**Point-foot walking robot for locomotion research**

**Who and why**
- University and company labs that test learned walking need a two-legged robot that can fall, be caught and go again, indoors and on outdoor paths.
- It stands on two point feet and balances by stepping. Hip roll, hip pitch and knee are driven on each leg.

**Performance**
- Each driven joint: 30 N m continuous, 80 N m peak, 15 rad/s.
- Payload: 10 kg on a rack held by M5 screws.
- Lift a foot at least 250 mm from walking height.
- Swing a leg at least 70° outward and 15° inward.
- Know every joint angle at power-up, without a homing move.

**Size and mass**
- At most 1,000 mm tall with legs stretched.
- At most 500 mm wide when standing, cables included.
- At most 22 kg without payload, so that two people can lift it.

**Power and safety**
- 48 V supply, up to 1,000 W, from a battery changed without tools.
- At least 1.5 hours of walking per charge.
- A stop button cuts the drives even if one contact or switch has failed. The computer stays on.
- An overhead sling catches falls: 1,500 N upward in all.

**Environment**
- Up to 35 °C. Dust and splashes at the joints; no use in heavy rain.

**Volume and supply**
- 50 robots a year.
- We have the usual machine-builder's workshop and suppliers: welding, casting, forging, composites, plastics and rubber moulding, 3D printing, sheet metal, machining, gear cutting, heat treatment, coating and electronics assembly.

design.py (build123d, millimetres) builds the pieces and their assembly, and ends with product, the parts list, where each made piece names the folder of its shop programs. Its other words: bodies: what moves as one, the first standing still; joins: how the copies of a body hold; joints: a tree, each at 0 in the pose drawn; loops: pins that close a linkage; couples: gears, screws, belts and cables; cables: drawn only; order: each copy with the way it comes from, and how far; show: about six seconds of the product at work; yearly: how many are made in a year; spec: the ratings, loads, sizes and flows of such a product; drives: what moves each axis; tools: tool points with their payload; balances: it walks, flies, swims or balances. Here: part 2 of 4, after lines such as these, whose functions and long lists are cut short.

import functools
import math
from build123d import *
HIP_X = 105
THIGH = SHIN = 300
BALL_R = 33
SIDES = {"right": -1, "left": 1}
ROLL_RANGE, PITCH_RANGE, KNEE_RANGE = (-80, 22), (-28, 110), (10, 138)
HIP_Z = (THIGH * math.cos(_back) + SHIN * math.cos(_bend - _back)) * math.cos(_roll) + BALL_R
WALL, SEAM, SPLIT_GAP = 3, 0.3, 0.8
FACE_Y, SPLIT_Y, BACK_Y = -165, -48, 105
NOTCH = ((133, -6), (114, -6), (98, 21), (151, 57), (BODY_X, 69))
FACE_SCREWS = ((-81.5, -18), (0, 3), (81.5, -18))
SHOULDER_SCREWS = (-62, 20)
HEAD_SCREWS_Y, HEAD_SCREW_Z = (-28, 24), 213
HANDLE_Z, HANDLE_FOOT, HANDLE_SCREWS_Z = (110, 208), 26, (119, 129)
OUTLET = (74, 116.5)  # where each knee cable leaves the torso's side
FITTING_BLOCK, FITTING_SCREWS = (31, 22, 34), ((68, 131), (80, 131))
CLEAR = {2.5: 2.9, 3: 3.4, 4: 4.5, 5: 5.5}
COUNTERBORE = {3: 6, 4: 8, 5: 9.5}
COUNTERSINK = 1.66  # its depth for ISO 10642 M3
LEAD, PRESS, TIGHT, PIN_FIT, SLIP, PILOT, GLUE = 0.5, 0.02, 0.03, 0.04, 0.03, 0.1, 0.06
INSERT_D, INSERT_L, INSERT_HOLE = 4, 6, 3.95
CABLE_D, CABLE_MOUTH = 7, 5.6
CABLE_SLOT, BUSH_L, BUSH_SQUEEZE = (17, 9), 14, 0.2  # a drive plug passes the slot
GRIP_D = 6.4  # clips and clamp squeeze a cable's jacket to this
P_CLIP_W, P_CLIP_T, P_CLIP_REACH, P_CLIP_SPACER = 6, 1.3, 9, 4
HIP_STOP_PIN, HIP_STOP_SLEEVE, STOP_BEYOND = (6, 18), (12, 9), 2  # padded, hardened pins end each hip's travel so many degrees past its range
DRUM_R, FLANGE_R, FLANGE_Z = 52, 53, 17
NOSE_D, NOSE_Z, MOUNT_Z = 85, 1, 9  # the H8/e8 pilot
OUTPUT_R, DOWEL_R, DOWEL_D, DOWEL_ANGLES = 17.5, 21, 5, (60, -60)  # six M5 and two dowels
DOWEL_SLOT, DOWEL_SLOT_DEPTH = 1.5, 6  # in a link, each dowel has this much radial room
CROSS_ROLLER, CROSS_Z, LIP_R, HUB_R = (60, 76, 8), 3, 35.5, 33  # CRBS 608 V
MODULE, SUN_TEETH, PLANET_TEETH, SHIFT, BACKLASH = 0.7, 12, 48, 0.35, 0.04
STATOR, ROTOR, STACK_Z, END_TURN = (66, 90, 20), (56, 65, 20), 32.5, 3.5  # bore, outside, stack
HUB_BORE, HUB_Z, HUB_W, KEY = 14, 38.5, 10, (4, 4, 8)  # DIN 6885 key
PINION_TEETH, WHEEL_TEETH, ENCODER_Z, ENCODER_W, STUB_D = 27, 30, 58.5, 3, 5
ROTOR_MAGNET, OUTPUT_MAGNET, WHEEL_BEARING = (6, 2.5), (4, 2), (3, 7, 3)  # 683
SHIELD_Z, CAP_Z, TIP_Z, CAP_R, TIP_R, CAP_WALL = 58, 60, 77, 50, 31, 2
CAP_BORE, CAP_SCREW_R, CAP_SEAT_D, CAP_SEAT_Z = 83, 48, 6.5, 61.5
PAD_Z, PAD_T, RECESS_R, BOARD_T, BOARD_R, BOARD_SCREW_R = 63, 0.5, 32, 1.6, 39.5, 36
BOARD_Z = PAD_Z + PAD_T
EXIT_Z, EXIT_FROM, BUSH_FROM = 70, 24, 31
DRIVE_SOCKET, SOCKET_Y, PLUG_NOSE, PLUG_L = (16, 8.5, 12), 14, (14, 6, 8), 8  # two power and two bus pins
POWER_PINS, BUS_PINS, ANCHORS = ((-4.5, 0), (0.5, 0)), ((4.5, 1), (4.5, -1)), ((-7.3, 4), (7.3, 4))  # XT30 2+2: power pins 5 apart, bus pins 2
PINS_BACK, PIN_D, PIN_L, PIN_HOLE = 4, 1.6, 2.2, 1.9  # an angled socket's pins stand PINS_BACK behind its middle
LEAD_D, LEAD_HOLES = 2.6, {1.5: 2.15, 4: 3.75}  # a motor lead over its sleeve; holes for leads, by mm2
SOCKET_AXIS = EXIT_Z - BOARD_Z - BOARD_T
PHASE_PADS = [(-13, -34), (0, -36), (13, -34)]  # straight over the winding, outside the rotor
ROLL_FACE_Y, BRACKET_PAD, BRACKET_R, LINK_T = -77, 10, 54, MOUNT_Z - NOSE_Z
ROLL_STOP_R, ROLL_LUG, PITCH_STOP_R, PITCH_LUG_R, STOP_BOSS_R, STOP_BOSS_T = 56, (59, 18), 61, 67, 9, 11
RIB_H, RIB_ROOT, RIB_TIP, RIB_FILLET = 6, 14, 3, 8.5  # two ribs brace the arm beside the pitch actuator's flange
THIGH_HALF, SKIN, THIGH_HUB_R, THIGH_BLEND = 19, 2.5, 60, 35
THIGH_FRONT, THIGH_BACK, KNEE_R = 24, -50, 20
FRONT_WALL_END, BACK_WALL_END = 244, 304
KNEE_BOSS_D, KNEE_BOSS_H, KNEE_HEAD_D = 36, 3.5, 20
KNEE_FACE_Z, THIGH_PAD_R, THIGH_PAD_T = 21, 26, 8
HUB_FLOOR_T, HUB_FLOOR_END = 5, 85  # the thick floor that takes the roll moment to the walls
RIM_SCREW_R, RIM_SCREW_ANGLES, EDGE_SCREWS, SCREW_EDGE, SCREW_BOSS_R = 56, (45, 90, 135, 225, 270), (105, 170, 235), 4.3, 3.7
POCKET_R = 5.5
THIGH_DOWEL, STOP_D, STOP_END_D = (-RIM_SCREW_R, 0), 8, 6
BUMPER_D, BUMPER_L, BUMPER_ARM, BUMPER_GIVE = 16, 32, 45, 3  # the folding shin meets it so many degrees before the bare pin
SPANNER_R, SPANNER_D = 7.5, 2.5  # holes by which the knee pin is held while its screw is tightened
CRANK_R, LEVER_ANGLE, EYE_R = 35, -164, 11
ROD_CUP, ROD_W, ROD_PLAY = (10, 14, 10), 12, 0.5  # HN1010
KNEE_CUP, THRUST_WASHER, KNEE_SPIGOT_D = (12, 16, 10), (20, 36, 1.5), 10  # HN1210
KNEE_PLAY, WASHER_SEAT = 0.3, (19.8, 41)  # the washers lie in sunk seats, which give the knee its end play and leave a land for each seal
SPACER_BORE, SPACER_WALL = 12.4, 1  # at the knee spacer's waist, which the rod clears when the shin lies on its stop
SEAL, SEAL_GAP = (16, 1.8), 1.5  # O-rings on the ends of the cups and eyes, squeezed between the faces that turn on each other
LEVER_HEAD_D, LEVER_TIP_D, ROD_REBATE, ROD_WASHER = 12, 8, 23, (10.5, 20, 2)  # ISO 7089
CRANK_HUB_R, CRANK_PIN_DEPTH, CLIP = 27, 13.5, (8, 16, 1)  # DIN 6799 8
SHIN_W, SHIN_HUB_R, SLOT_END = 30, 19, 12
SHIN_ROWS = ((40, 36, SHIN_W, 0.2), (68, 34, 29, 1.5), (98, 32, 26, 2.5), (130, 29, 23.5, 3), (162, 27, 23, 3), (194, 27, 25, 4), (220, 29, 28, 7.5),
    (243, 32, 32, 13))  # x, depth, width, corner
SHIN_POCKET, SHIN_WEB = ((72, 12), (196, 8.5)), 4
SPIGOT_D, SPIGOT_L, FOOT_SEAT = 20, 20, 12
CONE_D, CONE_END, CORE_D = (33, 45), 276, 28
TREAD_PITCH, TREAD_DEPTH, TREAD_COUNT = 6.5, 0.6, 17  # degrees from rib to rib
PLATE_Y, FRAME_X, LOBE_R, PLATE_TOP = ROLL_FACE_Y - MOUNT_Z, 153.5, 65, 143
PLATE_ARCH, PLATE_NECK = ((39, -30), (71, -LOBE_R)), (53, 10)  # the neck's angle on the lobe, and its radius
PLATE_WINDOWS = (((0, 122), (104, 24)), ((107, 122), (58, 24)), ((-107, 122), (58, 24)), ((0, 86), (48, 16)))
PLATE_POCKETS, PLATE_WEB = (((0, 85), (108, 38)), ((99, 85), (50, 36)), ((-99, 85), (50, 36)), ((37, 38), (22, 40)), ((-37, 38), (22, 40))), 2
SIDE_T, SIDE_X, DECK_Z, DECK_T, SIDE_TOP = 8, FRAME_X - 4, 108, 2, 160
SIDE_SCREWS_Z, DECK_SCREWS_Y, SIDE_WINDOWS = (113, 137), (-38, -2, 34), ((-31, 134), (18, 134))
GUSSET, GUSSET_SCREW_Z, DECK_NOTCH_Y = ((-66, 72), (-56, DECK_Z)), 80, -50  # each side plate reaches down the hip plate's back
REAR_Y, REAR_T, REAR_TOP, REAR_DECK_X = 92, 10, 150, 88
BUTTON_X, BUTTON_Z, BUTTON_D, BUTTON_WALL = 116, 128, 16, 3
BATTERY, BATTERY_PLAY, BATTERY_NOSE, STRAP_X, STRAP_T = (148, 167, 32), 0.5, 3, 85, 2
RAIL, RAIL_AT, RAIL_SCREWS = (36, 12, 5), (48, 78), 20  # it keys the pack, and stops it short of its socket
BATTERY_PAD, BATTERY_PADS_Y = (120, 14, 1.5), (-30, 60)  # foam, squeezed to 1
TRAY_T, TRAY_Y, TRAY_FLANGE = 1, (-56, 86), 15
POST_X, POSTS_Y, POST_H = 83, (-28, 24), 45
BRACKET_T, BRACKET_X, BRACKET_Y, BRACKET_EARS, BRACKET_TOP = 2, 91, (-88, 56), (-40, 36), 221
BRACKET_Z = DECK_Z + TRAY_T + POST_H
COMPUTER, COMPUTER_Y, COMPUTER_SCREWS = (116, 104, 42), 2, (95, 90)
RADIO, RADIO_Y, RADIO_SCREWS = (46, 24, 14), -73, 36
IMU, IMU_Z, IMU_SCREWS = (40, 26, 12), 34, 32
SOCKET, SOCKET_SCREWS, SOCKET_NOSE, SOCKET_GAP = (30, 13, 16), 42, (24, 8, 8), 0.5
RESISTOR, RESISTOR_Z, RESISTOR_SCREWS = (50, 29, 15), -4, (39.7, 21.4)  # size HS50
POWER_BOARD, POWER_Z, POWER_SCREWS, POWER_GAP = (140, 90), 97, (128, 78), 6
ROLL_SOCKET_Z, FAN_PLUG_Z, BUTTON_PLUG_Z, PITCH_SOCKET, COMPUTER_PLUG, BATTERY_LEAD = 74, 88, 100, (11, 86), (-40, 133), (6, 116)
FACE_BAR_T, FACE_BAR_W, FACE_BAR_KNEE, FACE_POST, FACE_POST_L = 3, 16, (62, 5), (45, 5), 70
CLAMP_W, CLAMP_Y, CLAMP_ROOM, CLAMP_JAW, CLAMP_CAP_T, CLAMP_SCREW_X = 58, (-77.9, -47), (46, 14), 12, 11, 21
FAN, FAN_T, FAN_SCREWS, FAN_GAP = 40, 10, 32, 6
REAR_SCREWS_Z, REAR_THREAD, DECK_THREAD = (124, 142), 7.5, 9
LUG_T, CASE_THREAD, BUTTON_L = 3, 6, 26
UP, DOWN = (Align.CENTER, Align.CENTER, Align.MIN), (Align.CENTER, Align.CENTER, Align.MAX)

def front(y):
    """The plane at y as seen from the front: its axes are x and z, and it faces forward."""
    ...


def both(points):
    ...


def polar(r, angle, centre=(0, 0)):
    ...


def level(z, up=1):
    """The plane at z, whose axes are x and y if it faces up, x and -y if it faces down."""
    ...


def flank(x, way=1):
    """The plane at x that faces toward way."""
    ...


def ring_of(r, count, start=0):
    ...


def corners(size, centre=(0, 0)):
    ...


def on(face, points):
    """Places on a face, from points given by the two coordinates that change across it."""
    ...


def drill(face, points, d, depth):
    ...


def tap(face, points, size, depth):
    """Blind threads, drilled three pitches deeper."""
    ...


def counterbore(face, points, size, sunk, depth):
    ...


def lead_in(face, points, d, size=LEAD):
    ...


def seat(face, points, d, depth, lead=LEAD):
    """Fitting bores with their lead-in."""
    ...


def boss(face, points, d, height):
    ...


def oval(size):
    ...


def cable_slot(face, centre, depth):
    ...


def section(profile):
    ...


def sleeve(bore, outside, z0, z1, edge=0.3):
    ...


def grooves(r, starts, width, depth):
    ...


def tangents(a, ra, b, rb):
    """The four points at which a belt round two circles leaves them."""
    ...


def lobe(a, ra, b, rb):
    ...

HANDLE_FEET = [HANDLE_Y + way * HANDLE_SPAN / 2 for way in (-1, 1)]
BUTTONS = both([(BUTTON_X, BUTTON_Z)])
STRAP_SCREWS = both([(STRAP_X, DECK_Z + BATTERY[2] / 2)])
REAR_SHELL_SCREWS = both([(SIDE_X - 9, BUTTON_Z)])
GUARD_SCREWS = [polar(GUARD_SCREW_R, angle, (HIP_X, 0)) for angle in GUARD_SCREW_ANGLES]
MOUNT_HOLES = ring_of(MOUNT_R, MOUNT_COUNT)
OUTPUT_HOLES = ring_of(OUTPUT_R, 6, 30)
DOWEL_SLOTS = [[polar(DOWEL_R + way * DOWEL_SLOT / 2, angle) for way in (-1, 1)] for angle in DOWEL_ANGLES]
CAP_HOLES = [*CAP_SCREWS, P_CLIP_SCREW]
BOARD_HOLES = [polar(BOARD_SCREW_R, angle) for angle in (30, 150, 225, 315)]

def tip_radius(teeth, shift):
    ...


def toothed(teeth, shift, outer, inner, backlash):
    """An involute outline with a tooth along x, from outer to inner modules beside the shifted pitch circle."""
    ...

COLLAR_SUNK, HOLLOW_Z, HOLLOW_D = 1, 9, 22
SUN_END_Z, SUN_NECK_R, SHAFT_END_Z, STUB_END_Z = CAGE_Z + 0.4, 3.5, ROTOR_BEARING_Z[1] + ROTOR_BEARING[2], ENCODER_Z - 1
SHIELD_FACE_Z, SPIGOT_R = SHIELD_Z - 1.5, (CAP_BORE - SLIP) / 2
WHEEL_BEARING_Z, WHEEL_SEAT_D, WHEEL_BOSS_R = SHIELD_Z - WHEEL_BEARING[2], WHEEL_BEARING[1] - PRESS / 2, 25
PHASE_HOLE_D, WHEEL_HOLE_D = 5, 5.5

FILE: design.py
CAP = [(0, TIP_Z - CAP_WALL), (TIP_R - 1, TIP_Z - CAP_WALL), (CAP_BORE / 2, BOARD_Z + 2), (CAP_BORE / 2, CAP_Z, LEAD), (DRUM_R, CAP_Z),
    (DRUM_R, CAP_SEAT_Z, 0.3), (CAP_R, CAP_SEAT_Z), (TIP_R, TIP_Z), (0, TIP_Z)]
EXIT = Pos(0, 0, EXIT_Z) * Rot(-90, 0, 0)  # z runs out along the cable


def make_cap():
    with BuildPart() as cap:
        revolve(section(CAP), Axis.Z)
        drill(level(TIP_Z), CAP_HOLES, CAP_SEAT_D, TIP_Z - CAP_SEAT_Z)
        drill(level(CAP_SEAT_Z), CAP_HOLES, CLEAR[3], CAP_SEAT_Z - CAP_Z)
        cable_slot(front(EXIT_FROM), (0, EXIT_Z), CAP_R)
    return cap.part


ENCODER_TOP_Z = ENCODER_Z + ENCODER_W
POCKET_Z, WHEEL_POCKET_Z = ENCODER_TOP_Z - ROTOR_MAGNET[1], ENCODER_TOP_Z - OUTPUT_MAGNET[1]
PINION = [
    (STUB_D / 2, SHAFT_END_Z, 0.3), (4.5, SHAFT_END_Z, 0.3), (4.5, ENCODER_Z), (tip_radius(PINION_TEETH, 0), ENCODER_Z),
    (tip_radius(PINION_TEETH, 0), ENCODER_TOP_Z), ((ROTOR_MAGNET[0] + GLUE) / 2, ENCODER_TOP_Z, 0.3), ((ROTOR_MAGNET[0] + GLUE) / 2, POCKET_Z), (STUB_D / 2, POCKET_Z),
]
WHEEL_STUB_R, WHEEL_POCKET_R = (WHEEL_BEARING[0] + GLUE) / 2, (OUTPUT_MAGNET[0] - GLUE) / 2
WHEEL = [
    (0, WHEEL_BEARING_Z), (WHEEL_STUB_R, WHEEL_BEARING_Z, 0.3), (WHEEL_STUB_R, SHIELD_Z), (2.1, SHIELD_Z), (2.1, ENCODER_Z), (tip_radius(WHEEL_TEETH, 0), ENCODER_Z),
    (tip_radius(WHEEL_TEETH, 0), ENCODER_TOP_Z), (WHEEL_POCKET_R, ENCODER_TOP_Z, 0.3), (WHEEL_POCKET_R, WHEEL_POCKET_Z), (0, WHEEL_POCKET_Z),
]


def encoder_gear(profile, teeth):
    with BuildPart() as gear:
        revolve(section(profile), Axis.Z)
        with BuildSketch(level(ENCODER_Z)):
            Circle(tip_radius(teeth, 0) + 1)
            add(toothed(teeth, 0, 1, 1.25, BACKLASH), mode=Mode.SUBTRACT)
        extrude(amount=ENCODER_W, mode=Mode.SUBTRACT)
    return gear.part


def make_encoder_pinion():
    """It holds the rotor's magnet clear of the steel shaft."""
    return encoder_gear(PINION, PINION_TEETH)


def make_encoder_wheel():
    return encoder_gear(WHEEL, WHEEL_TEETH)


def make_thermal_pad():
    with BuildPart() as pad:
        with BuildSketch():
            Circle(SPIGOT_R - 0.5)
            Circle(RECESS_R, mode=Mode.SUBTRACT)
        extrude(amount=PAD_T)
        drill(level(PAD_T), BOARD_HOLES, CLEAR[2.5], PAD_T)
        drill(level(PAD_T), PHASE_PADS, PHASE_HOLE_D, PAD_T)
    return pad.part


def socket_pins(centre, angle, upright=False):
    return [tuple((Pos(*centre) * Rot(0, 0, angle) * Pos(x, y - PINS_BACK * (not upright))).position)[:2] for x, y in POWER_PINS]


def make_drive_board():
    with BuildPart() as board:
        Cylinder(BOARD_R, BOARD_T, align=UP)
        drill(level(BOARD_T), BOARD_HOLES, 2.7, BOARD_T)
        drill(level(BOARD_T), PHASE_PADS, LEAD_HOLES[1.5], BOARD_T)
        drill(level(BOARD_T), socket_pins((0, SOCKET_Y), 0), PIN_HOLE, BOARD_T)
    return board.part


def output_socket(face, thickness):
    """What a link has for an actuator's output: a pilot whose rim also holds the bearing's inner ring, six M5 and two radial slots.
    The pilot alone centres the link; the dowels clock it and bear on the slots' flanks."""
    boss(face, [(0, 0)], 2 * HUB_R, CROSS_Z)
    seat(face.offset(CROSS_Z), [(0, 0)], CROSS_ROLLER[0] + SLIP, CROSS_Z)
    drill(face, OUTPUT_HOLES, CLEAR[5], thickness)
    for ends in DOWEL_SLOTS:
        inner, outer = (at.position for at in on(face, ends))
        extrude(Plane((inner + outer) / 2, outer - inner, face.z_dir) * oval((DOWEL_D + SLIP + DOWEL_SLOT, DOWEL_D + SLIP)), -DOWEL_SLOT_DEPTH, mode=Mode.SUBTRACT)


MOUNT_SUNK = 4.2


def actuator_seat(face, centre, depth=LINK_T):
    """What a link has for an actuator's body: a pilot bore and eight M4, sunk from the far side."""
    holes = [(centre[0] + x, centre[1] + y) for x, y in MOUNT_HOLES]
    seat(face, [centre], NOSE_D, LINK_T)
    counterbore(face.offset(-depth).reverse(), holes, 4, depth - LINK_T + MOUNT_SUNK, depth)


# ---- Leg

BRACKET_FACE_X, PAD_BACK_Y = -THIGH_HALF - MOUNT_Z, ROLL_FACE_Y + BRACKET_PAD


def stop_angle(r, half_width=0):
    """From a lug's middle line at the end of the range to the axis of its stop pin."""
    return STOP_BEYOND + math.degrees(math.asin((HIP_STOP_SLEEVE[0] / 2 + half_width) / r))


ROLL_STOPS = [polar(ROLL_STOP_R, way * stop_angle(ROLL_STOP_R, ROLL_LUG[1] / 2) - end, (HIP_X, 0)) for way, end in zip((1, -1), ROLL_RANGE)]
PITCH_STOP = polar(PITCH_STOP_R, sum(PITCH_RANGE) / 2 - 90)  # on the thigh; in the middle of the range it stands straight behind the hip
PITCH_LUG_ANGLE = (PITCH_RANGE[1] - PITCH_RANGE[0]) / 2 + stop_angle(PITCH_STOP_R)


def make_hip_bracket():
    lug = polar(PITCH_LUG_R, PITCH_LUG_ANGLE + 8)
    with BuildPart() as bracket:
        with BuildSketch(front(PAD_BACK_Y)) as pad:
            Circle(HUB_R)
            Rectangle(HUB_R + 1, 2 * HUB_R, align=(Align.MAX, Align.CENTER))
            Rectangle(*ROLL_LUG, align=(Align.MIN, Align.CENTER))
            fillet(pad.vertices().filter_by(lambda v: 0 < v.X < HUB_R and abs(abs(v.Y) - ROLL_LUG[1] / 2) < 0.01), HIP_STOP_SLEEVE[0] / 2)
            Circle(HOLLOW_D / 2, mode=Mode.SUBTRACT)
        extrude(amount=BRACKET_PAD)
        with BuildSketch(flank(BRACKET_FACE_X)) as arm:
            Circle(BRACKET_R)
            half = [(0, 0), polar(PITCH_LUG_R, PITCH_LUG_ANGLE), lug, (PAD_BACK_Y, HUB_R)]
            Polygon(*half, *[(y, -z) for y, z in half[:0:-1]], align=None)
            fillet(arm.vertices().filter_by(lambda v: abs(math.hypot(v.X, v.Y) - BRACKET_R) < 0.01 and abs(v.Y) > 1), HIP_STOP_SLEEVE[0] / 2)
        extrude(amount=LINK_T)
        with BuildSketch(flank(BRACKET_FACE_X)) as ribs:
            half = [(ROLL_FACE_Y, HUB_R), (PAD_BACK_Y, HUB_R), lug, (lug[0], lug[1] - RIB_TIP), (PAD_BACK_Y, HUB_R - RIB_ROOT)]
            Polygon(*half, *[(y, -z) for y, z in half[::-1]], align=None)
            fillet(ribs.vertices().filter_by(lambda v: abs(v.Y) < HUB_R - 1), RIB_FILLET)
            Circle(BRACKET_R, mode=Mode.SUBTRACT)
        extrude(amount=-RIB_H)
        output_socket(front(ROLL_FACE_Y), BRACKET_PAD)
        actuator_seat(flank(BRACKET_FACE_X, -1), (0, 0))
    return bracket.part


KNEE = (THIGH, 0)
INNER_Z = THIGH_HALF - SKIN
thigh_front = lambda x: THIGH_FRONT + (KNEE_R - THIGH_FRONT) * x / THIGH
RIM_SCREWS = [polar(RIM_SCREW_R, angle) for angle in RIM_SCREW_ANGLES]
COVER_SCREWS = [(x, y) for x in EDGE_SCREWS for y in (thigh_front(x) - SCREW_EDGE, THIGH_BACK + SCREW_EDGE)]
COVER_THREAD, DOWEL_DEPTH = 9, 7.5
LEVER = polar(CRANK_R, LEVER_ANGLE)
SHANK = (SHIN_ROWS[0][0], 0), SHIN_ROWS[0][1] / 2


def stop_place():
    """Where the stop pin meets the shin's front just beyond full bend, and its lever just short of straight."""
    lines = []
    for bend, heading, length, radius in ((KNEE_RANGE[1] + BUMPER_GIVE, 0, SHANK[0][0], SHANK[1]), (KNEE_RANGE[0] - STOP_BEYOND, LEVER_ANGLE, CRANK_R, EYE_R)):
        lines.append(polar(1, bend + heading + (-1 if heading else 1) * math.degrees(math.acos((SHIN_HUB_R - radius) / length))))
    (a, b), (c, d) = lines
    reach = (SHIN_HUB_R + STOP_D / 2) / (a * d - b * c)
    return round(THIGH + reach * (d - b), 1), round(reach * (a - c), 1)


STOP = stop_place()
BUMPER = polar(SHANK[1] + BUMPER_D / 2, KNEE_RANGE[1] + 90, polar(BUMPER_ARM, KNEE_RANGE[1], KNEE))


@functools.cache
def thigh_outline():
    heel = (BACK_WALL_END - 2, THIGH_BACK + 14)
    with BuildSketch() as outline:
        add(lobe((0, 0), THIGH_HUB_R, PITCH_STOP, STOP_BOSS_R))
        Polygon((0, THIGH_BACK), (heel[0], THIGH_BACK), KNEE, tangents((0, 0), THIGH_FRONT, KNEE, KNEE_R)[2], (0, THIGH_FRONT), align=None)
        add(lobe(heel, 14, KNEE, KNEE_R))
        fillet([outline.vertices().sort_by_distance(corner)[0] for corner in ((THIGH_HUB_R, THIGH_FRONT), (THIGH_HUB_R, THIGH_BACK))], THIGH_BLEND)
    return outline.sketch


def thigh_room(start, bosses):
    """The pocket from start toward the knee, where it opens for the shin."""
    with BuildSketch() as room:
        add(thigh_outline())
        offset(amount=-SKIN)
        with Locations(*RIM_SCREWS, THIGH_DOWEL, *COVER_SCREWS):
            Circle(SCREW_BOSS_R, mode=Mode.SUBTRACT)
        for centre in bosses:
            with Locations(centre):
                Circle(STOP_BOSS_R, mode=Mode.SUBTRACT)
        split(bisect_by=flank(start), keep=Keep.TOP)
        offset(amount=-POCKET_R)
        offset(amount=POCKET_R)
        Polygon((FRONT_WALL_END, -KNEE_R), (THIGH - KNEE_R, THIGH_BACK + SKIN), (BACK_WALL_END, THIGH_BACK + SKIN), (BACK_WALL_END, -THIGH_HUB_R),
            (THIGH + THIGH_HUB_R, -THIGH_HUB_R), (THIGH + THIGH_HUB_R, THIGH_HUB_R), (FRONT_WALL_END, THIGH_HUB_R), align=None)
    return room.sketch


def knee_cheek(way, bore):
    """Boss and pin bore, on the thigh's floor (-1) or cover (1)."""
    outside = level(way * (THIGH_HALF + KNEE_BOSS_H), way)
    boss(level(way * THIGH_HALF, way), [KNEE], KNEE_BOSS_D, KNEE_BOSS_H)
    drill(outside, [KNEE], KNEE_HEAD_D + 0.2, KNEE_BOSS_H)
    seat(level(way * THIGH_HALF, way), [KNEE], bore + SLIP, SKIN, 0.3)


def make_thigh(hand):
    with BuildPart() as thigh:
        extrude(level(-THIGH_HALF) * thigh_outline(), THIGH_HALF + INNER_Z)
        for floor, *room in ((STOP_BOSS_T, -THIGH_HUB_R, []), (HUB_FLOOR_T, -THIGH_HUB_R, [PITCH_STOP]), (SKIN, HUB_FLOOR_END, [])):
            extrude(level(floor - THIGH_HALF) * thigh_room(*room), 2 * THIGH_HALF, mode=Mode.SUBTRACT)
        boss(level(-INNER_Z), [(0, 0)], 2 * THIGH_PAD_R, THIGH_PAD_T - SKIN)
        output_socket(level(-THIGH_HALF, -1), THIGH_PAD_T)
        knee_cheek(-1, KNEE_SPIGOT_D)
        drill(level(-INNER_Z), [STOP, BUMPER], STOP_END_D, SKIN)
        seat(level(-THIGH_HALF, -1), [PITCH_STOP], HIP_STOP_PIN[0] - PRESS, LINK_T, 0.3)
        drill(level(-THIGH_HALF, -1), [PITCH_STOP], HIP_STOP_PIN[0] - 0.2, LINK_T + 1)
        tap(level(INNER_Z), RIM_SCREWS + COVER_SCREWS, 3, COVER_THREAD)
        drill(level(INNER_Z), [THIGH_DOWEL], 4 - PRESS, DOWEL_DEPTH)
        drill(level(INNER_Z), [THIGH_DOWEL], 3.8, DOWEL_DEPTH + 1)
        if hand > 0:
            mirror(about=Plane.XZ, mode=Mode.REPLACE)
    return thigh.part


COVER_TOP_Z, CRANK_ROOM_R = KNEE_FACE_Z + MOUNT_Z, 48


def make_thigh_cover(hand):
    with BuildPart() as cover:
        extrude(level(INNER_Z) * thigh_outline(), SKIN)
        boss(level(THIGH_HALF), [(0, 0)], 2 * FLANGE_R, COVER_TOP_Z - THIGH_HALF)
        drill(level(INNER_Z, -1), [(0, 0)], 2 * CRANK_ROOM_R, COVER_TOP_Z - LINK_T - INNER_Z)
        actuator_seat(level(COVER_TOP_Z), (0, 0), COVER_TOP_Z - INNER_Z)
        knee_cheek(1, KNEE_CUP[0])
        drill(level(THIGH_HALF), [STOP, BUMPER], STOP_END_D, SKIN)
        drill(level(THIGH_HALF), [THIGH_DOWEL], 4 + SLIP, SKIN)
        drill(level(THIGH_HALF), RIM_SCREWS + COVER_SCREWS, CLEAR[3], SKIN)
        lead_in(level(THIGH_HALF), COVER_SCREWS, CLEAR[3], COUNTERSINK)
        if hand > 0:
            mirror(about=Plane.XZ, mode=Mode.REPLACE)
    return cover.part


CRANK_Z, CRANK_FLANGE = ROD_CUP[2] / 2 + ROD_PLAY, 4
ROD_BORE, KNEE_SEAT_D = ROD_CUP[1] - TIGHT, KNEE_CUP[1] - TIGHT
KNEE_CUP_Z = INNER_Z - ROD_PLAY - KNEE_CUP[2]


def make_knee_crank():
    with BuildPart() as crank:
        extrude(level(CRANK_Z) * lobe((0, 0), CRANK_HUB_R, (CRANK_R, 0), EYE_R), KNEE_FACE_Z - CRANK_Z)
        extrude(level(KNEE_FACE_Z) * lobe((0, 0), HUB_R, (CRANK_R, 0), EYE_R), -CRANK_FLANGE)
        output_socket(level(KNEE_FACE_Z), KNEE_FACE_Z - CRANK_Z)
        drill(level(CRANK_Z, -1), OUTPUT_HOLES, COUNTERBORE[5], KNEE_FACE_Z - CRANK_Z - THIGH_PAD_T)
        drill(level(KNEE_FACE_Z), [(0, 0)], HOLLOW_D, KNEE_FACE_Z - CRANK_Z)
        seat(level(CRANK_Z, -1), [(CRANK_R, 0)], ROD_CUP[0], CRANK_PIN_DEPTH)
    return crank.part


PIN_R, PIN_PRESS_R, CLIP_Z = ROD_CUP[0] / 2, (ROD_CUP[0] + PIN_FIT) / 2, -CRANK_Z - ROD_WASHER[2] - CLIP[2]
CRANK_PIN = [
    (0, CLIP_Z - 2), (PIN_R, CLIP_Z - 2, LEAD), *grooves(PIN_R, [CLIP_Z - 0.05], CLIP[2] + 0.1, PIN_R - CLIP[0] / 2), (PIN_R, CRANK_Z), (PIN_PRESS_R, CRANK_Z),
    (PIN_PRESS_R, CRANK_Z + CRANK_PIN_DEPTH, LEAD), (0, CRANK_Z + CRANK_PIN_DEPTH),
]
LEVER_HEAD_R, LEVER_TIP_R = (LEVER_HEAD_D + PIN_FIT) / 2, (LEVER_TIP_D + PIN_FIT) / 2

LEVER_PIN = [  # its raceway passes the first cheek freely, and its shoulder stops on the second
    (0, -SHIN_W / 2), (LEVER_TIP_R, -SHIN_W / 2, LEAD), (LEVER_TIP_R, -CRANK_Z), (PIN_R, -CRANK_Z, 0.3), (PIN_R, CRANK_Z), (LEVER_HEAD_R, CRANK_Z, LEAD),
    (LEVER_HEAD_R, SHIN_W / 2, LEAD), (0, SHIN_W / 2),
]
STOP_END_R, STOP_SHOULDER = STOP_END_D / 2 - SLIP, INNER_Z - 0.05
STOP_PIN = [
    (0, -THIGH_HALF), (STOP_END_R, -THIGH_HALF, LEAD), (STOP_END_R, -STOP_SHOULDER), (STOP_D / 2, -STOP_SHOULDER),
    (STOP_D / 2, STOP_SHOULDER), (STOP_END_R, STOP_SHOULDER), (STOP_END_R, THIGH_HALF, LEAD), (0, THIGH_HALF),
]
KNEE_PIN_R, KNEE_SPIGOT_R, KNEE_PIN_END, KNEE_PIN_THREAD = KNEE_CUP[0] / 2, KNEE_SPIGOT_D / 2, -THIGH_HALF + 0.3, 14
KNEE_PIN = [  # the needles run on it; its screw clamps the thigh's floor against its shoulder
    (0, KNEE_PIN_END), (KNEE_SPIGOT_R, KNEE_PIN_END, 0.3), (KNEE_SPIGOT_R, -INNER_Z), (KNEE_PIN_R, -INNER_Z, 0.3), (KNEE_PIN_R, THIGH_HALF),
    (KNEE_HEAD_D / 2, THIGH_HALF), (KNEE_HEAD_D / 2, THIGH_HALF + KNEE_BOSS_H, LEAD), (0, THIGH_HALF + KNEE_BOSS_H),
]
SPACER_R, SPACER_BORE_R, SPACER_WAIST_R = (KNEE_CUP[1] - PILOT) / 2, SPACER_BORE / 2, SPACER_BORE / 2 + SPACER_WALL
KNEE_SPACER = [  # its waist is as wide as the shin's fork
    (SPACER_BORE_R, -KNEE_CUP_Z, 0.2), (SPACER_R, -KNEE_CUP_Z, 0.2), *grooves(SPACER_R, [-CRANK_Z], 2 * CRANK_Z, SPACER_R - SPACER_WAIST_R),
    (SPACER_R, KNEE_CUP_Z, 0.2), (SPACER_BORE_R, KNEE_CUP_Z, 0.2),
]
KNEE_WASHER = [(CLEAR[5] / 2, 0), (KNEE_HEAD_D / 2, 0), (KNEE_HEAD_D / 2, KNEE_BOSS_H, LEAD), (5.6, KNEE_BOSS_H),
    (CLEAR[5] / 2, KNEE_BOSS_H - 5.6 + CLEAR[5] / 2)]  # ISO 10642 M5


def make_crank_pin():
    with BuildPart() as pin:
        revolve(section(CRANK_PIN), Axis.Z)
    return pin.part


def make_lever_pin():
    with BuildPart() as pin:
        revolve(section(LEVER_PIN), Axis.Z)
    return pin.part


def make_stop_pin():
    """Its shoulders lie between the thigh's floor and cover."""
    with BuildPart() as pin:
        revolve(section(STOP_PIN), Axis.Z)
    return pin.part


def make_knee_pin():
    with BuildPart() as pin:
        revolve(section(KNEE_PIN), Axis.Z)
        tap(level(KNEE_PIN_END, -1), [(0, 0)], 5, KNEE_PIN_THREAD)
        drill(level(THIGH_HALF + KNEE_BOSS_H), ring_of(SPANNER_R, 2), SPANNER_D, KNEE_BOSS_H)
    return pin.part


def make_knee_spacer():
    """Its collars lie in the bores of both cheeks, and it shuts the grease in between the two cups."""
    with BuildPart() as spacer:
        revolve(section(KNEE_SPACER), Axis.Z)
    return spacer.part


def make_knee_washer():
    with BuildPart() as washer:
        revolve(section(KNEE_WASHER), Axis.Z)
    return washer.part


def make_knee_rod():
    eyes = [(0, 0), KNEE]
    with BuildPart() as rod:
        with BuildSketch(level(-ROD_CUP[2] / 2)) as outline:
            Rectangle(THIGH, ROD_W, align=(Align.MIN, Align.CENTER))
            with Locations(*eyes):
                Circle(EYE_R)
            fillet(outline.vertices().filter_by(lambda v: abs(abs(v.Y) - ROD_W / 2) < 0.01), EYE_R)
        extrude(amount=ROD_CUP[2])
        for way in (1, -1):  # a rebate round each eye for its seals
            with BuildSketch(Plane.XY.offset(way * (CRANK_Z - SEAL_GAP))):
                with Locations(*eyes):
                    Rectangle(2 * ROD_REBATE, 2 * ROD_REBATE)
                    Circle(SEAL[0] / 2, mode=Mode.SUBTRACT)
            extrude(amount=way * SEAL_GAP, mode=Mode.SUBTRACT)
        seat(level(ROD_CUP[2] / 2), eyes, ROD_BORE, ROD_CUP[2], 0.3)
    return rod.part


SHIN_END = SHIN_ROWS[-1][0]
FOOT_SCREW_X = SHIN_END - SPIGOT_L / 2
WASHER_Z = INNER_Z - KNEE_PLAY / 2 - THRUST_WASHER[2]


@functools.cache
def shank():
    with BuildPart() as body:
        for x, depth, width, corner in SHIN_ROWS:
            with BuildSketch(flank(x)):
                RectangleRounded(depth, width, corner)
        loft()
    return body.part


def make_shin():
    with BuildPart() as shin:
        with BuildSketch(level(-SHIN_W / 2)):
            add(lobe((0, 0), SHIN_HUB_R, LEVER, EYE_R))
            side = tangents((0, 0), SHIN_HUB_R, *SHANK)
            Polygon(side[0], (SHANK[0][0], -SHANK[1]), (SHANK[0][0], SHANK[1]), side[3], align=None)
        extrude(amount=SHIN_W)
        add(shank())
        with BuildSketch(Plane.XZ):  # the fork for the rod
            with Locations((SLOT_END - CRANK_R, 0)):
                SlotCenterToCenter(2 * CRANK_R, 2 * CRANK_Z)
        extrude(amount=SHIN_W, both=True, mode=Mode.SUBTRACT)
        for way in (1, -1):
            seat(level(way * SHIN_W / 2, way), [(0, 0)], KNEE_SEAT_D, SHIN_W / 2, 0.3)
            with BuildSketch(level(way * WASHER_Z, way)):
                Circle(WASHER_SEAT[1] / 2)
                Circle(WASHER_SEAT[0] / 2, mode=Mode.SUBTRACT)
            extrude(amount=SHIN_W / 2 - WASHER_Z, mode=Mode.SUBTRACT)
            extrude(level(way * SHIN_WEB / 2, way) * lobe((SHIN_POCKET[0][0], 0), SHIN_POCKET[0][1], (SHIN_POCKET[1][0], 0), SHIN_POCKET[1][1]), SHIN_W,
                mode=Mode.SUBTRACT)
            counterbore(level(way * SHIN_W, way), [(FOOT_SCREW_X, 0)], 4, SHIN_W - FOOT_SEAT, SHIN_W)
        seat(level(SHIN_W / 2), [LEVER], LEVER_HEAD_D, SHIN_W / 2)
        drill(level(0), [LEVER], LEVER_TIP_D, SHIN_W / 2)
        seat(flank(SHIN_END), [(0, 0)], SPIGOT_D, SPIGOT_L + 2)
    return shin.part


# Foot: z runs from the ball's centre up the shin.
CONE_Z = (SHIN - CONE_END, SHIN - SHIN_END)
CORE_GROOVES, CORE_GROOVE, CORE_TIP = (2, 12), (4, 2), -14
FOOT_CORE = [
    (0, CORE_TIP), (CORE_D / 2, CORE_TIP, 7), *grooves(CORE_D / 2, CORE_GROOVES, *CORE_GROOVE), (CORE_D / 2, CONE_Z[0]), (CONE_D[1] / 2, CONE_Z[0]),
    (CONE_D[0] / 2, CONE_Z[1]),
    ((SPIGOT_D - SLIP) / 2, CONE_Z[1]), ((SPIGOT_D - SLIP) / 2, CONE_Z[1] + SPIGOT_L, 1), (0, CONE_Z[1] + SPIGOT_L),
]


def make_foot_core():
    with BuildPart() as core:
        revolve(section(FOOT_CORE), Axis.Z)
        drill(flank(SPIGOT_D / 2), [(0, SHIN - FOOT_SCREW_X)], 4, SPIGOT_D)
    return core.part


def ball_outside():
    with BuildPart() as ball:
        with BuildSketch(Plane.XZ):
            Circle(BALL_R)
            with Locations(*[polar(BALL_R, 40 - k * TREAD_PITCH) for k in range(TREAD_COUNT)]):
                Circle(TREAD_DEPTH, mode=Mode.SUBTRACT)
            with Locations((0, CONE_Z[0])):
                Rectangle(2 * BALL_R, 2 * BALL_R, align=(Align.MIN, Align.MAX), mode=Mode.INTERSECT)
        revolve(axis=Axis.Z)
    return ball.part


def make_foot_ball():
    with BuildPart() as ball:
        add(ball_outside())
        revolve(section(FOOT_CORE), Axis.Z, mode=Mode.SUBTRACT)
    return ball.part


# ---- Frame

PLATE_BACK_Y = PLATE_Y + LINK_T
SIDE_SCREWS, GUSSET_SCREWS = both([(SIDE_X, z) for z in SIDE_SCREWS_Z]), both([(SIDE_X, GUSSET_SCREW_Z)])
RESISTOR_HOLES = corners(RESISTOR_SCREWS)[::3]
POWER_HOLES = corners(POWER_SCREWS, (0, POWER_Z))
IMU_HOLES = both([(IMU_SCREWS / 2, IMU_Z)])
FACE_POSTS = both([FACE_POST])
POSTS = [(hand * POST_X, y) for hand in SIDES.values() for y in POSTS_Y]
DECK_SCREWS = [(hand * SIDE_X, y) for hand in SIDES.values() for y in DECK_SCREWS_Y]
REAR_DECK_SCREWS = both([(REAR_DECK_X, REAR_Y + REAR_T / 2)])
BATTERY_Y = BACK_Y - 2 * BATTERY_PLAY - BATTERY[1]
SOCKET_HOLES = both([(SOCKET_SCREWS / 2, BATTERY_Y - SOCKET_GAP - SOCKET[1] / 2)])
RAIL_HOLES = [(RAIL_AT[0], RAIL_AT[1] + way * RAIL_SCREWS / 2) for way in (-1, 1)]
DECK_CLIP_Y = 30
DECK_CLIP_SCREWS = both([(HIP_X + P_CLIP_REACH, DECK_CLIP_Y)])
SOCKET_X = (POWER_BOARD[0] - DRIVE_SOCKET[2]) / 2
EDGE_THREAD, HANDLE_THREAD = 13, 11
CLINCH_HOLE = {3: 4.2, 4: 5.4}


def make_hip_plate():
    """It is also the back wall of the chest: under the deck only the pitch sockets pass it, into the cable clamp."""
    face, back = front(PLATE_Y), front(PLATE_BACK_Y).reverse()
    with BuildPart() as plate:
        with BuildSketch(face) as outline:
            with BuildLine():
                neck = polar(LOBE_R, PLATE_NECK[0], (HIP_X, 0))
                FilletPolyline((0, PLATE_ARCH[0][1]), *PLATE_ARCH, (HIP_X, -LOBE_R), radius=9)
                ThreePointArc((HIP_X, -LOBE_R), (HIP_X + LOBE_R, 0), neck)
                Polyline(neck, (FRAME_X, NOTCH[-1][1] + 1), (FRAME_X, PLATE_TOP), (0, PLATE_TOP))
                mirror(about=Plane.YZ)
            make_face()
            fillet(outline.vertices().filter_by(lambda v: abs(v.Y - neck[1]) < 0.01), PLATE_NECK[1])
            for centre, size in PLATE_WINDOWS:
                with Locations(centre):
                    RectangleRounded(*size, 6.5, mode=Mode.SUBTRACT)
        extrude(amount=-LINK_T)
        with BuildSketch(face):
            for centre, size in PLATE_POCKETS:
                with Locations(centre):
                    RectangleRounded(*size, 9)
        extrude(amount=PLATE_WEB - LINK_T, mode=Mode.SUBTRACT)
        for hand in SIDES.values():
            actuator_seat(face, (hand * HIP_X, 0))
            tap(flank(hand * FRAME_X, hand), [(HANDLE_FEET[0], z) for z in HANDLE_SCREWS_Z], 4, HANDLE_THREAD)
        drill(face, SIDE_SCREWS + GUSSET_SCREWS, CLEAR[4], LINK_T)
        seat(back, both(ROLL_STOPS), HIP_STOP_PIN[0] - PRESS, LINK_T, 0.3)
        drill(face, both(GUARD_SCREWS), CLEAR[3], LINK_T)
        drill(face, POWER_HOLES + IMU_HOLES + [(x, z + RESISTOR_Z) for x, z in RESISTOR_HOLES], 3, LINK_T)
        drill(face, FACE_POSTS, 4, LINK_T)
    return plate.part


SIDE_OUTLINE = [(PLATE_BACK_Y, GUSSET[0][1]), *GUSSET, (REAR_Y, DECK_Z), (REAR_Y, REAR_TOP), (REAR_Y - 30, SIDE_TOP), (PLATE_BACK_Y + 10, SIDE_TOP),
    (PLATE_BACK_Y, SIDE_TOP - 12)]


def make_side_plate():
    face = flank(SIDE_T / 2)
    with BuildPart() as plate:
        with BuildSketch(face) as outline:
            Polygon(*SIDE_OUTLINE, align=None)
            fillet(outline.vertices().sort_by_distance((*GUSSET[1], 0))[0], 6.5)
            with Locations(*SIDE_WINDOWS):
                RectangleRounded(42, 24, 7, mode=Mode.SUBTRACT)
        extrude(amount=-SIDE_T)
        cable_slot(face, OUTLET, SIDE_T)
        drill(face, [(HANDLE_FEET[1], z) for z in HANDLE_SCREWS_Z], 4, SIDE_T)
        drill(face, FITTING_SCREWS, 3, SIDE_T)
        tap(front(PLATE_BACK_Y), [(0, z) for z in SIDE_SCREWS_Z], 4, EDGE_THREAD)
        tap(front(PLATE_BACK_Y), [(0, GUSSET_SCREW_Z)], 4, DECK_THREAD)
        tap(front(REAR_Y).reverse(), [(0, z) for z in REAR_SCREWS_Z], 4, REAR_THREAD)
        tap(level(DECK_Z, -1), [(0, y) for y in DECK_SCREWS_Y], 4, DECK_THREAD)
        tap(level(SIDE_TOP), [(0, y) for y in SHOULDER_SCREWS], 3, DECK_THREAD)
    return plate.part


REAR_SCREWS = both([(SIDE_X, z) for z in REAR_SCREWS_Z])
BUTTON_ROOM = (34, 30)


def make_rear_plate():
    back = front(REAR_Y + REAR_T).reverse()
    with BuildPart() as plate:
        with BuildSketch(front(REAR_Y)) as outline:
            slot_x, slot_z = BATTERY[0] / 2 + 2, DECK_Z + BATTERY[2] + 1.5
            Polygon(*both([(slot_x, slot_z), (slot_x, DECK_Z), (FRAME_X, DECK_Z), (FRAME_X, REAR_TOP)]), align=None)
            fillet(outline.vertices().filter_by(lambda v: v.Y == slot_z), 3.5)
        extrude(amount=-REAR_T)
        with BuildSketch(front(REAR_Y)):
            with Locations(*BUTTONS):
                RectangleRounded(*BUTTON_ROOM, 7)
        extrude(amount=BUTTON_WALL - REAR_T, mode=Mode.SUBTRACT)
        drill(back, BUTTONS, BUTTON_D + 0.2, REAR_T)
        drill(back, REAR_SCREWS, 10, MOUNT_SUNK)
        drill(back, REAR_SCREWS, CLEAR[4], REAR_T)
        drill(back, STRAP_SCREWS, 4, REAR_T)
        drill(back, REAR_SHELL_SCREWS, 3, REAR_T)
        tap(level(DECK_Z, -1), REAR_DECK_SCREWS, 4, DECK_THREAD)
    return plate.part


def make_deck():
    with BuildPart() as deck:
        with BuildSketch(level(DECK_Z - DECK_T)):
            with Locations((0, (PLATE_BACK_Y + SEAM + REAR_Y + REAR_T - SEAM) / 2)):
                RectangleRounded(2 * FRAME_X, REAR_Y + REAR_T - PLATE_BACK_Y - 2 * SEAM, 2)
            with Locations(*both([(FRAME_X, PLATE_BACK_Y)])):  # the side plates' gussets pass here
                Rectangle(2 * (SIDE_T + SEAM), 2 * (DECK_NOTCH_Y - PLATE_BACK_Y), mode=Mode.SUBTRACT)
        extrude(amount=DECK_T)
        drill(level(DECK_Z), DECK_SCREWS + REAR_DECK_SCREWS, CLEAR[4], DECK_T)
        drill(level(DECK_Z), DECK_CLIP_SCREWS + RAIL_HOLES, CLINCH_HOLE[3], DECK_T)
        drill(level(DECK_Z), POSTS, CLINCH_HOLE[4], DECK_T)
        drill(level(DECK_Z), SOCKET_HOLES, CLEAR[3], DECK_T)
    return deck.part


CLAMP_SCREWS = both([(CLAMP_SCREW_X, CLAMP_Y[1] - CLAMP_JAW / 2)])
PITCH_PLUG_END_Y = PLATE_Y - POWER_GAP + DRIVE_SOCKET[2] + PLUG_L


def clamp_half(height, room_to):
    """One side of the box that shuts the pitch plugs in and squeezes their cables, from the cables' plane up or down."""
    fore, aft = CLAMP_Y
    with BuildPart() as half:
        with Locations((0, (fore + aft) / 2, PITCH_SOCKET[1] + height / 2)):
            Box(CLAMP_W, aft - fore, abs(height))
        with Locations((0, (fore + room_to) / 2, PITCH_SOCKET[1])):
            Box(CLAMP_ROOM[0], room_to - fore, CLAMP_ROOM[1], mode=Mode.SUBTRACT)
        drill(front(fore), both([PITCH_SOCKET]), GRIP_D, aft - fore)
    return half.part


def make_cable_clamp():
    """Hangs under the deck on the battery socket's screws."""
    top = DECK_Z - DECK_T
    with BuildPart() as clamp:
        add(clamp_half(top - PITCH_SOCKET[1], CLAMP_Y[1] - CLAMP_JAW))
        drill(level(top), SOCKET_HOLES, INSERT_HOLE, INSERT_L + 2)
        drill(level(PITCH_SOCKET[1], -1), CLAMP_SCREWS, INSERT_HOLE, INSERT_L + 2)
    return clamp.part


def make_clamp_cap():
    """Its jaw reaches up to the plugs, so that they can't back out."""
    with BuildPart() as cap:
        add(clamp_half(-CLAMP_CAP_T, PITCH_PLUG_END_Y + LEAD))
        drill(level(PITCH_SOCKET[1]), CLAMP_SCREWS, CLEAR[3], CLAMP_CAP_T)
    return cap.part


def make_battery_rail():
    """Its screws are sunk from above, so that their tips point away from the cells."""
    holes = [(0, way * RAIL_SCREWS / 2) for way in (-1, 1)]
    with BuildPart() as rail:
        with BuildSketch():
            SlotOverall(*RAIL[:2], rotation=90)
        extrude(amount=RAIL[2])
        seat(level(RAIL[2]), holes, CLEAR[3], RAIL[2], COUNTERSINK)
    return rail.part


def make_battery_pad():
    with BuildPart() as pad:
        with BuildSketch():
            RectangleRounded(*BATTERY_PAD[:2], 2)
        extrude(amount=BATTERY_PAD[2])
    return pad.part


def bent(path, thickness):
    """The section of a sheet bent square along its middle line, with inside radii of one thickness."""
    ways = [(Vector(b) - Vector(a)).normalized() for a, b in zip(path, path[1:])]
    lefts = [Vector(-w.Y, w.X) * thickness / 2 for w in ways]
    shifts = [lefts[0], *[a + b for a, b in zip(lefts, lefts[1:])], lefts[-1]]
    turns = [a.cross(b).Z for a, b in zip(ways, ways[1:])]
    with BuildSketch() as strip:
        with BuildLine():
            rims = [[Vector(p) + shift * side for p, shift in zip(path, shifts)] for side in (1, -1)]
            for side, rim in zip((1, -1), rims):
                FilletPolyline(*rim, radius=[thickness * (1 if turn * side > 0 else 2) for turn in turns])
            for end in (0, -1):
                Line(rims[0][end], rims[1][end])
        make_face()
    return strip.sketch


TRAY_X, TRAY_Z = BATTERY[0] / 2 + BATTERY_PLAY + TRAY_T / 2, DECK_Z + BATTERY[2] + 2 * BATTERY_PLAY + TRAY_T / 2


def make_battery_tray():
    with BuildPart() as tray:
        half = [(TRAY_X, TRAY_Z), (TRAY_X, DECK_Z + TRAY_T / 2), (TRAY_X + TRAY_FLANGE, DECK_Z + TRAY_T / 2)]
        extrude(front(TRAY_Y[0]) * bent(both(half[::-1]), TRAY_T), TRAY_Y[1] - TRAY_Y[0], dir=(0, 1, 0))
        drill(level(DECK_Z + TRAY_T), POSTS, CLEAR[4], TRAY_T)
    return tray.part


COMPUTER_HOLES = corners(COMPUTER_SCREWS, (0, COMPUTER_Y))
RADIO_HOLES = both([(RADIO_SCREWS / 2, RADIO_Y)])
BRACKET_NOSE_X, BRACKET_VENT_D = 60, 80


def make_computer_bracket():
    with BuildPart() as bracket:
        x = BRACKET_X - BRACKET_T / 2
        extrude(front(BRACKET_EARS[0]) * bent(both([(x, BRACKET_TOP), (x, BRACKET_Z + BRACKET_T / 2)]), BRACKET_T), BRACKET_EARS[1] - BRACKET_EARS[0],
            dir=(0, 1, 0))
        with BuildSketch(level(BRACKET_Z)):
            with Locations((0, sum(BRACKET_Y) / 2)):
                RectangleRounded(2 * BRACKET_NOSE_X, BRACKET_Y[1] - BRACKET_Y[0], 4)
        extrude(amount=BRACKET_T)
        drill(level(BRACKET_Z + BRACKET_T), [(0, COMPUTER_Y)], BRACKET_VENT_D, BRACKET_T)
        top = level(BRACKET_Z + BRACKET_T)
        drill(top, POSTS, CLEAR[4], BRACKET_T)
        drill(top, COMPUTER_HOLES + RADIO_HOLES, CLEAR[3], BRACKET_T)
        for hand in SIDES.values():
            drill(flank(hand * BRACKET_X, hand), [(y, HEAD_SCREW_Z) for y in HEAD_SCREWS_Y], CLINCH_HOLE[3], BRACKET_T)
    return bracket.part


def make_battery_strap():
    with BuildPart() as strap:
        with BuildSketch():
            SlotCenterToCenter(2 * STRAP_X, 16)
        extrude(amount=STRAP_T)
        drill(level(STRAP_T), both([(STRAP_X, 0)]), CLEAR[4], STRAP_T)
    return strap.part


def make_face_bar():
    with BuildPart() as bar:
        with BuildSketch():
            path = [FACE_SCREWS[0], (-FACE_BAR_KNEE[0], FACE_BAR_KNEE[1]), FACE_BAR_KNEE, FACE_SCREWS[2]]
            for a, b in zip(path, path[1:]):
                add(lobe(a, FACE_BAR_W / 2, b, FACE_BAR_W / 2))
        extrude(amount=FACE_BAR_T)
        drill(level(FACE_BAR_T), FACE_SCREWS, 3, FACE_BAR_T)
        drill(level(FACE_BAR_T), FACE_POSTS, CLEAR[4], FACE_BAR_T)
    return bar.part


BATTERY_PADS, FUSE_AT = both([(BATTERY_LEAD[0], BATTERY_LEAD[1] - POWER_Z)]), (15, 20.7)
POWER_SOCKETS = {  # place, angle, and whether it stands on the underside
    f"{side} {axis}": ((hand * x, z - POWER_Z), hand * angle, not angle) for side, hand in SIDES.items()
    for axis, x, z, angle in (("roll", SOCKET_X, ROLL_SOCKET_Z, -90), ("knee", SOCKET_X, OUTLET[1], -90), ("pitch", *PITCH_SOCKET, 0))
}


def make_power_board():
    with BuildPart() as board:
        with BuildSketch():
            RectangleRounded(*POWER_BOARD, 3)
        extrude(amount=BOARD_T)
        drill(level(BOARD_T), corners(POWER_SCREWS), 3.2, BOARD_T)
        drill(level(BOARD_T), BATTERY_PADS, LEAD_HOLES[4], BOARD_T)
        drill(level(BOARD_T), [pin for centre, angle, upright in POWER_SOCKETS.values() for pin in socket_pins(centre, angle, upright)],
            PIN_HOLE, BOARD_T)
    return board.part


# ---- Bought parts

CAP_HEAD = {2.5: (4.5, 2), 3: (5.5, 2.5), 4: (7, 3), 5: (8.5, 4)}  # across the head, across the socket
BUTTON_HEAD = {3: (5.7, 1.65, 2), 4: (7.6, 2.2, 2.5)}
SUNK_HEAD = {3: (6.72, 2), 5: (11.2, 3)}


def socket_screw(head, d, length, top, across, depth):
    with BuildPart() as screw:
        revolve(section([(0, -length), (d / 2, -length, 0.12 * d), *head, (0, top)]), Axis.Z)
        with BuildSketch(level(top)):
            RegularPolygon(across / 2, 6, major_radius=False)
        extrude(amount=-depth, mode=Mode.SUBTRACT)
    return screw.part


def cap_screw(d, length):  # ISO 4762
    head, across = CAP_HEAD[d]
    return socket_screw([(d / 2, 0), (head / 2, 0), (head / 2, d, 0.1 * d)], d, length, d, across, 0.55 * d)


def button_screw(d, length):  # ISO 7380
    head, high, across = BUTTON_HEAD[d]
    return socket_screw([(d / 2, 0), (head / 2, 0), (head / 2, 0.15 * high), (0.44 * head, 0.5 * high), (0.65 * across, high)], d, length, high,
        across, 0.6 * high)


def sunk_screw(d, length):  # ISO 10642
    head, across = SUNK_HEAD[d]
    return socket_screw([(d / 2, (d - head) / 2), (head / 2, 0)], d, length, 0, across, 0.4 * d)


def turned(*profile):
    with BuildPart() as part:
        revolve(section(profile), Axis.Z)
    return part.part


def tube(bore, outside, length, z=0):
    return turned(*sleeve(bore, outside, z, z + length, min(0.3, (outside - bore) / 6)))


def dowel(d, length):  # ISO 2338 and ISO 8734
    return turned((0, 0), (d / 2, 0, d / 10), (d / 2, length, d / 10), (0, length))


def bearing_ring(sizes, outer, race=None):
    bore, outside, width = sizes
    race = race or bore + 0.32 * (outside - bore)
    return tube(race + 0.1, outside, width) if outer else tube(bore, race, width)


def clinch_nut(d):
    across, high = {3: (6.3, 1.5), 4: (7.9, 2)}[d]
    return turned((d / 2, -0.9), (CLINCH_HOLE[d] / 2, -0.9), (CLINCH_HOLE[d] / 2, 0), (across / 2, 0), (across / 2, high), (d / 2, high))


def standoff(d, length, stud):
    with BuildPart() as post:
        with BuildSketch():
            RegularPolygon(CAP_HEAD[d][0] / 2, 6, major_radius=False)
        extrude(amount=length)
        Cylinder(d / 2, stud, align=DOWN)
        drill(level(length), [(0, 0)], d, min(2 * d, length - 1))
    return post.part


def make_stator():
    bore, outside, stack = STATOR
    ends = [(bore / 2 + 1, 0), (bore / 2 + 1, -END_TURN, 1), (outside / 2 - 3, -END_TURN, 1), (outside / 2 - 3, 0)]
    return turned((bore / 2, 0), *ends, (outside / 2, 0, 0.3), (outside / 2, stack, 0.3), *[(r, stack - z, *edge) for r, z, *edge in ends[::-1]],
        (bore / 2, stack))


def make_key():
    with BuildPart() as key:
        with BuildSketch():
            SlotOverall(KEY[2], KEY[0])
        extrude(amount=KEY[1])
    return key.part


def o_ring(bore, cord):
    with BuildPart() as ring:
        Torus((bore + cord) / 2, cord / 2)
    return ring.part


def magnet(d, thickness):
    return turned((0, 0), (d / 2, 0, 0.1), (d / 2, thickness, 0.1), (0, thickness))


def make_p_clip():
    """Its screw stands at the origin, and its cable runs along y."""
    outer = GRIP_D / 2 + P_CLIP_T
    with BuildPart() as clip:
        with BuildSketch(Plane.XZ):
            with Locations((-P_CLIP_REACH, 0)):
                Rectangle(P_CLIP_REACH + 3.5, 2 * P_CLIP_T, align=(Align.MIN, Align.MIN))
            with Locations((-P_CLIP_REACH, outer)):
                Circle(outer)
                Circle(GRIP_D / 2, mode=Mode.SUBTRACT)
        extrude(amount=P_CLIP_W / 2, both=True)
        drill(level(2 * P_CLIP_T), [(0, 0)], CLEAR[3], 2 * P_CLIP_T)
    return clip.part


def make_e_clip():
    with BuildPart() as clip:
        with BuildSketch():
            Circle(CLIP[1] / 2)
            Circle(CLIP[0] / 2, mode=Mode.SUBTRACT)
            Rectangle(CLIP[1], CLIP[0] - 1.5, align=(Align.MIN, Align.CENTER), mode=Mode.SUBTRACT)
        extrude(amount=CLIP[2])
    return clip.part


def case(size, holes=(), thread=0):
    """A unit in its case, standing on z = 0, with M3 threads in its underside."""
    with BuildPart() as unit:
        Box(*size, align=UP)
        fillet(unit.edges().filter_by(Axis.Z), min(size) / 6)
        if holes:
            drill(level(0, -1), holes, 3, thread)
    return unit.part


def flanged(size, span):
    """A unit between two screw lugs."""
    with BuildPart() as unit:
        Box(span - 8, *size[1:], align=UP)
        Box(span + 8, size[1], LUG_T, align=UP)
        drill(level(LUG_T), both([(span / 2, 0)]), CLEAR[3], LUG_T)
    return unit.part


def socket_nose(length):
    with BuildPart() as nose:
        with Locations((0, 0, SOCKET[2] / 2 + 1)):
            Box(SOCKET_NOSE[0], length, SOCKET_NOSE[2], align=(Align.CENTER, Align.MIN, Align.CENTER))
    return nose.part


def make_battery_socket():
    with BuildPart() as socket:
        add(flanged(SOCKET, SOCKET_SCREWS))
        with Locations((0, SOCKET[1] / 2, 0)):
            add(socket_nose(SOCKET_NOSE[1]))
    return socket.part


def make_battery():
    nose_y, groove_end = -BATTERY[1] / 2, RAIL_AT[1] + RAIL[0] / 2 - BATTERY_Y - BATTERY[1] / 2
    with BuildPart() as battery:
        Box(*BATTERY, align=UP)
        chamfer(battery.faces().sort_by(Axis.Y)[0].edges(), BATTERY_NOSE)
        with Locations((0, nose_y, 0)):
            add(socket_nose(SOCKET_NOSE[1]), mode=Mode.SUBTRACT)
        with BuildSketch():  # the groove for the rail, open at the nose only
            with Locations((RAIL_AT[0], groove_end - BATTERY[1])):
                SlotOverall(2 * BATTERY[1], RAIL[1] + 2 * SEAM, rotation=90)
        extrude(amount=RAIL[2] + BATTERY_PLAY, mode=Mode.SUBTRACT)
        with BuildSketch(front(BATTERY[1] / 2)):  # finger holes, by which it is pulled out
            with Locations(*both([(20, BATTERY[2] / 2)])):
                RectangleRounded(24, 22, 5)
        extrude(amount=12, mode=Mode.SUBTRACT)
    return battery.part


def make_brake_resistor():
    with BuildPart() as resistor:
        Box(RESISTOR[0], RESISTOR[2], RESISTOR[2], align=UP)
        Box(*RESISTOR[:2], 2, align=UP)
        with Locations((0, 0, RESISTOR[2] / 2)):
            Cylinder(1.2, RESISTOR[0] + 12, rotation=(0, 90, 0))
        drill(level(2), RESISTOR_HOLES, CLEAR[3], 2)
    return resistor.part


def make_radio():
    with BuildPart() as radio:
        add(case(RADIO, both([(RADIO_SCREWS / 2, 0)]), CASE_THREAD))
        boss(level(RADIO[2]), [(RADIO[0] / 2 - 8, 0)], 8, 55)
    return radio.part


def make_fan():
    with BuildPart() as fan:
        with BuildSketch():
            RectangleRounded(FAN, FAN, 3)
            Circle(FAN / 2 - 1, mode=Mode.SUBTRACT)
            Circle(10)
            with PolarLocations(FAN / 2 - 5, 4, 45):
                Rectangle(12, 2)
        extrude(amount=FAN_T)
        drill(level(FAN_T), corners((FAN_SCREWS, FAN_SCREWS)), CLEAR[3], FAN_T)
    return fan.part

def plug_nose():
    with BuildSketch(level(DRIVE_SOCKET[2])) as keyed:
        Rectangle(*PLUG_NOSE[:2])
        chamfer(keyed.vertices().group_by(Axis.Y)[-1], 1.5)
    return keyed.sketch


def make_drive_socket(upright):
    with BuildPart() as socket:
        with Locations((0, -SOCKET_AXIS, 0)):
            Box(*DRIVE_SOCKET, align=(Align.CENTER, Align.MIN, Align.MIN))
        extrude(plug_nose(), -PLUG_NOSE[2], mode=Mode.SUBTRACT)
        if upright:
            boss(level(0, -1), POWER_PINS, PIN_D, PIN_L)
        else:
            boss(front(-SOCKET_AXIS), [(-x, DRIVE_SOCKET[2] / 2 - PINS_BACK) for x, _ in POWER_PINS], PIN_D, PIN_L)
    return socket.part


def make_drive_plug():
    with BuildPart() as plug:
        extrude(level(DRIVE_SOCKET[2]) * oval((DRIVE_SOCKET[0], CABLE_D + 0.2)), PLUG_L)
        extrude(plug_nose(), -PLUG_NOSE[2])
    return plug.part


def make_cable_bush():
    with BuildPart() as bush:
        extrude(oval([size + 2 * BUSH_SQUEEZE for size in CABLE_SLOT]), BUSH_L)
        drill(level(BUSH_L), [(0, 0)], CABLE_D, BUSH_L)
    return bush.part


def panel_button(*head):
    return turned((0, -BUTTON_L), (BUTTON_D / 2 - 1, -BUTTON_L), (BUTTON_D / 2 - 1, -12), (BUTTON_D / 2, -12), (BUTTON_D / 2, 0), (10, 0), *head,
        (0, head[-1][1]))


def make_panel_nut():
    with BuildPart() as nut:
        with BuildSketch():
            RegularPolygon(9.5, 6, major_radius=False)
            Circle(BUTTON_D / 2, mode=Mode.SUBTRACT)
        extrude(amount=3)
    return nut.part


# ---- Where each copy sits, what it moves with, and the order in which it goes in

places, bodies, joins, joints, couples, drives, loops = {}, {"torso": []}, [], [], [], [], []
TORSO = Pos(0, 0, HIP_Z)
OVER = Rot(180, 0, 0)
lift = lambda z: Pos(0, 0, z)


def point(frame, *at):
    return [round(v, 4) for v in (frame * Pos(*at)).position]


def heading(frame, *way):
    return [round(v, 6) for v in ((frame * Pos(*way)).position - frame.position).normalized()]


def put(piece, body, *frames):
    """Places copies of a piece on a body, and gives their names."""
    known = places.setdefault(piece, [])
    names = [f"{piece}-{len(known) + k + 1}" for k in range(len(frames))]
    known += frames
    bodies.setdefault(body, []).extend(names)
    return names


def spread(frame, face, points):
    return [frame * at for at in on(face, points)]


def step(copies, frame, way, travel):
    return {"put": copies, "from": heading(frame, 0, 0, way) if way in (1, -1) else heading(frame, *way), "travel": travel}


def first(copies):
    return {"put": copies}


def group(name, steps, frame, way, travel):
    return [{"group": name, "steps": steps}, step([f"@{name}"], frame, way, travel)]


def screws(piece, body, frame, face, points, travel=30):
    """Places screws or nuts on a face, and gives the step that puts them in."""
    return step(put(piece, body, *spread(frame, face, points)), frame * face.location, 1, travel)


def join(how, copies, others):
    joins.extend([a, b, how] for a, b in zip(copies, others * len(copies) if len(others) == 1 else others))


def hinge(name, base, moves, frame, axis, limits=None):
    joints.append({"name": name, "type": "hinge", "on": base, "moves": moves, "at": point(frame, 0, 0, 0),
        "axis": axis} | ({"range": limits} if limits else {}))


def clipped(body, frame, screw):
    """A P-clip on its spacer, whose screw stands at frame. Gives the steps that grip a cable with it."""
    spacer, clip = put("Clip spacer", body, frame), put("P-clip", body, frame * lift(P_CLIP_SPACER))
    return [step(spacer, frame, 1, 12), step(clip, frame, 1, 12), screws(screw, body, frame, level(P_CLIP_SPACER + 2 * P_CLIP_T), [(0, 0)], 20)]
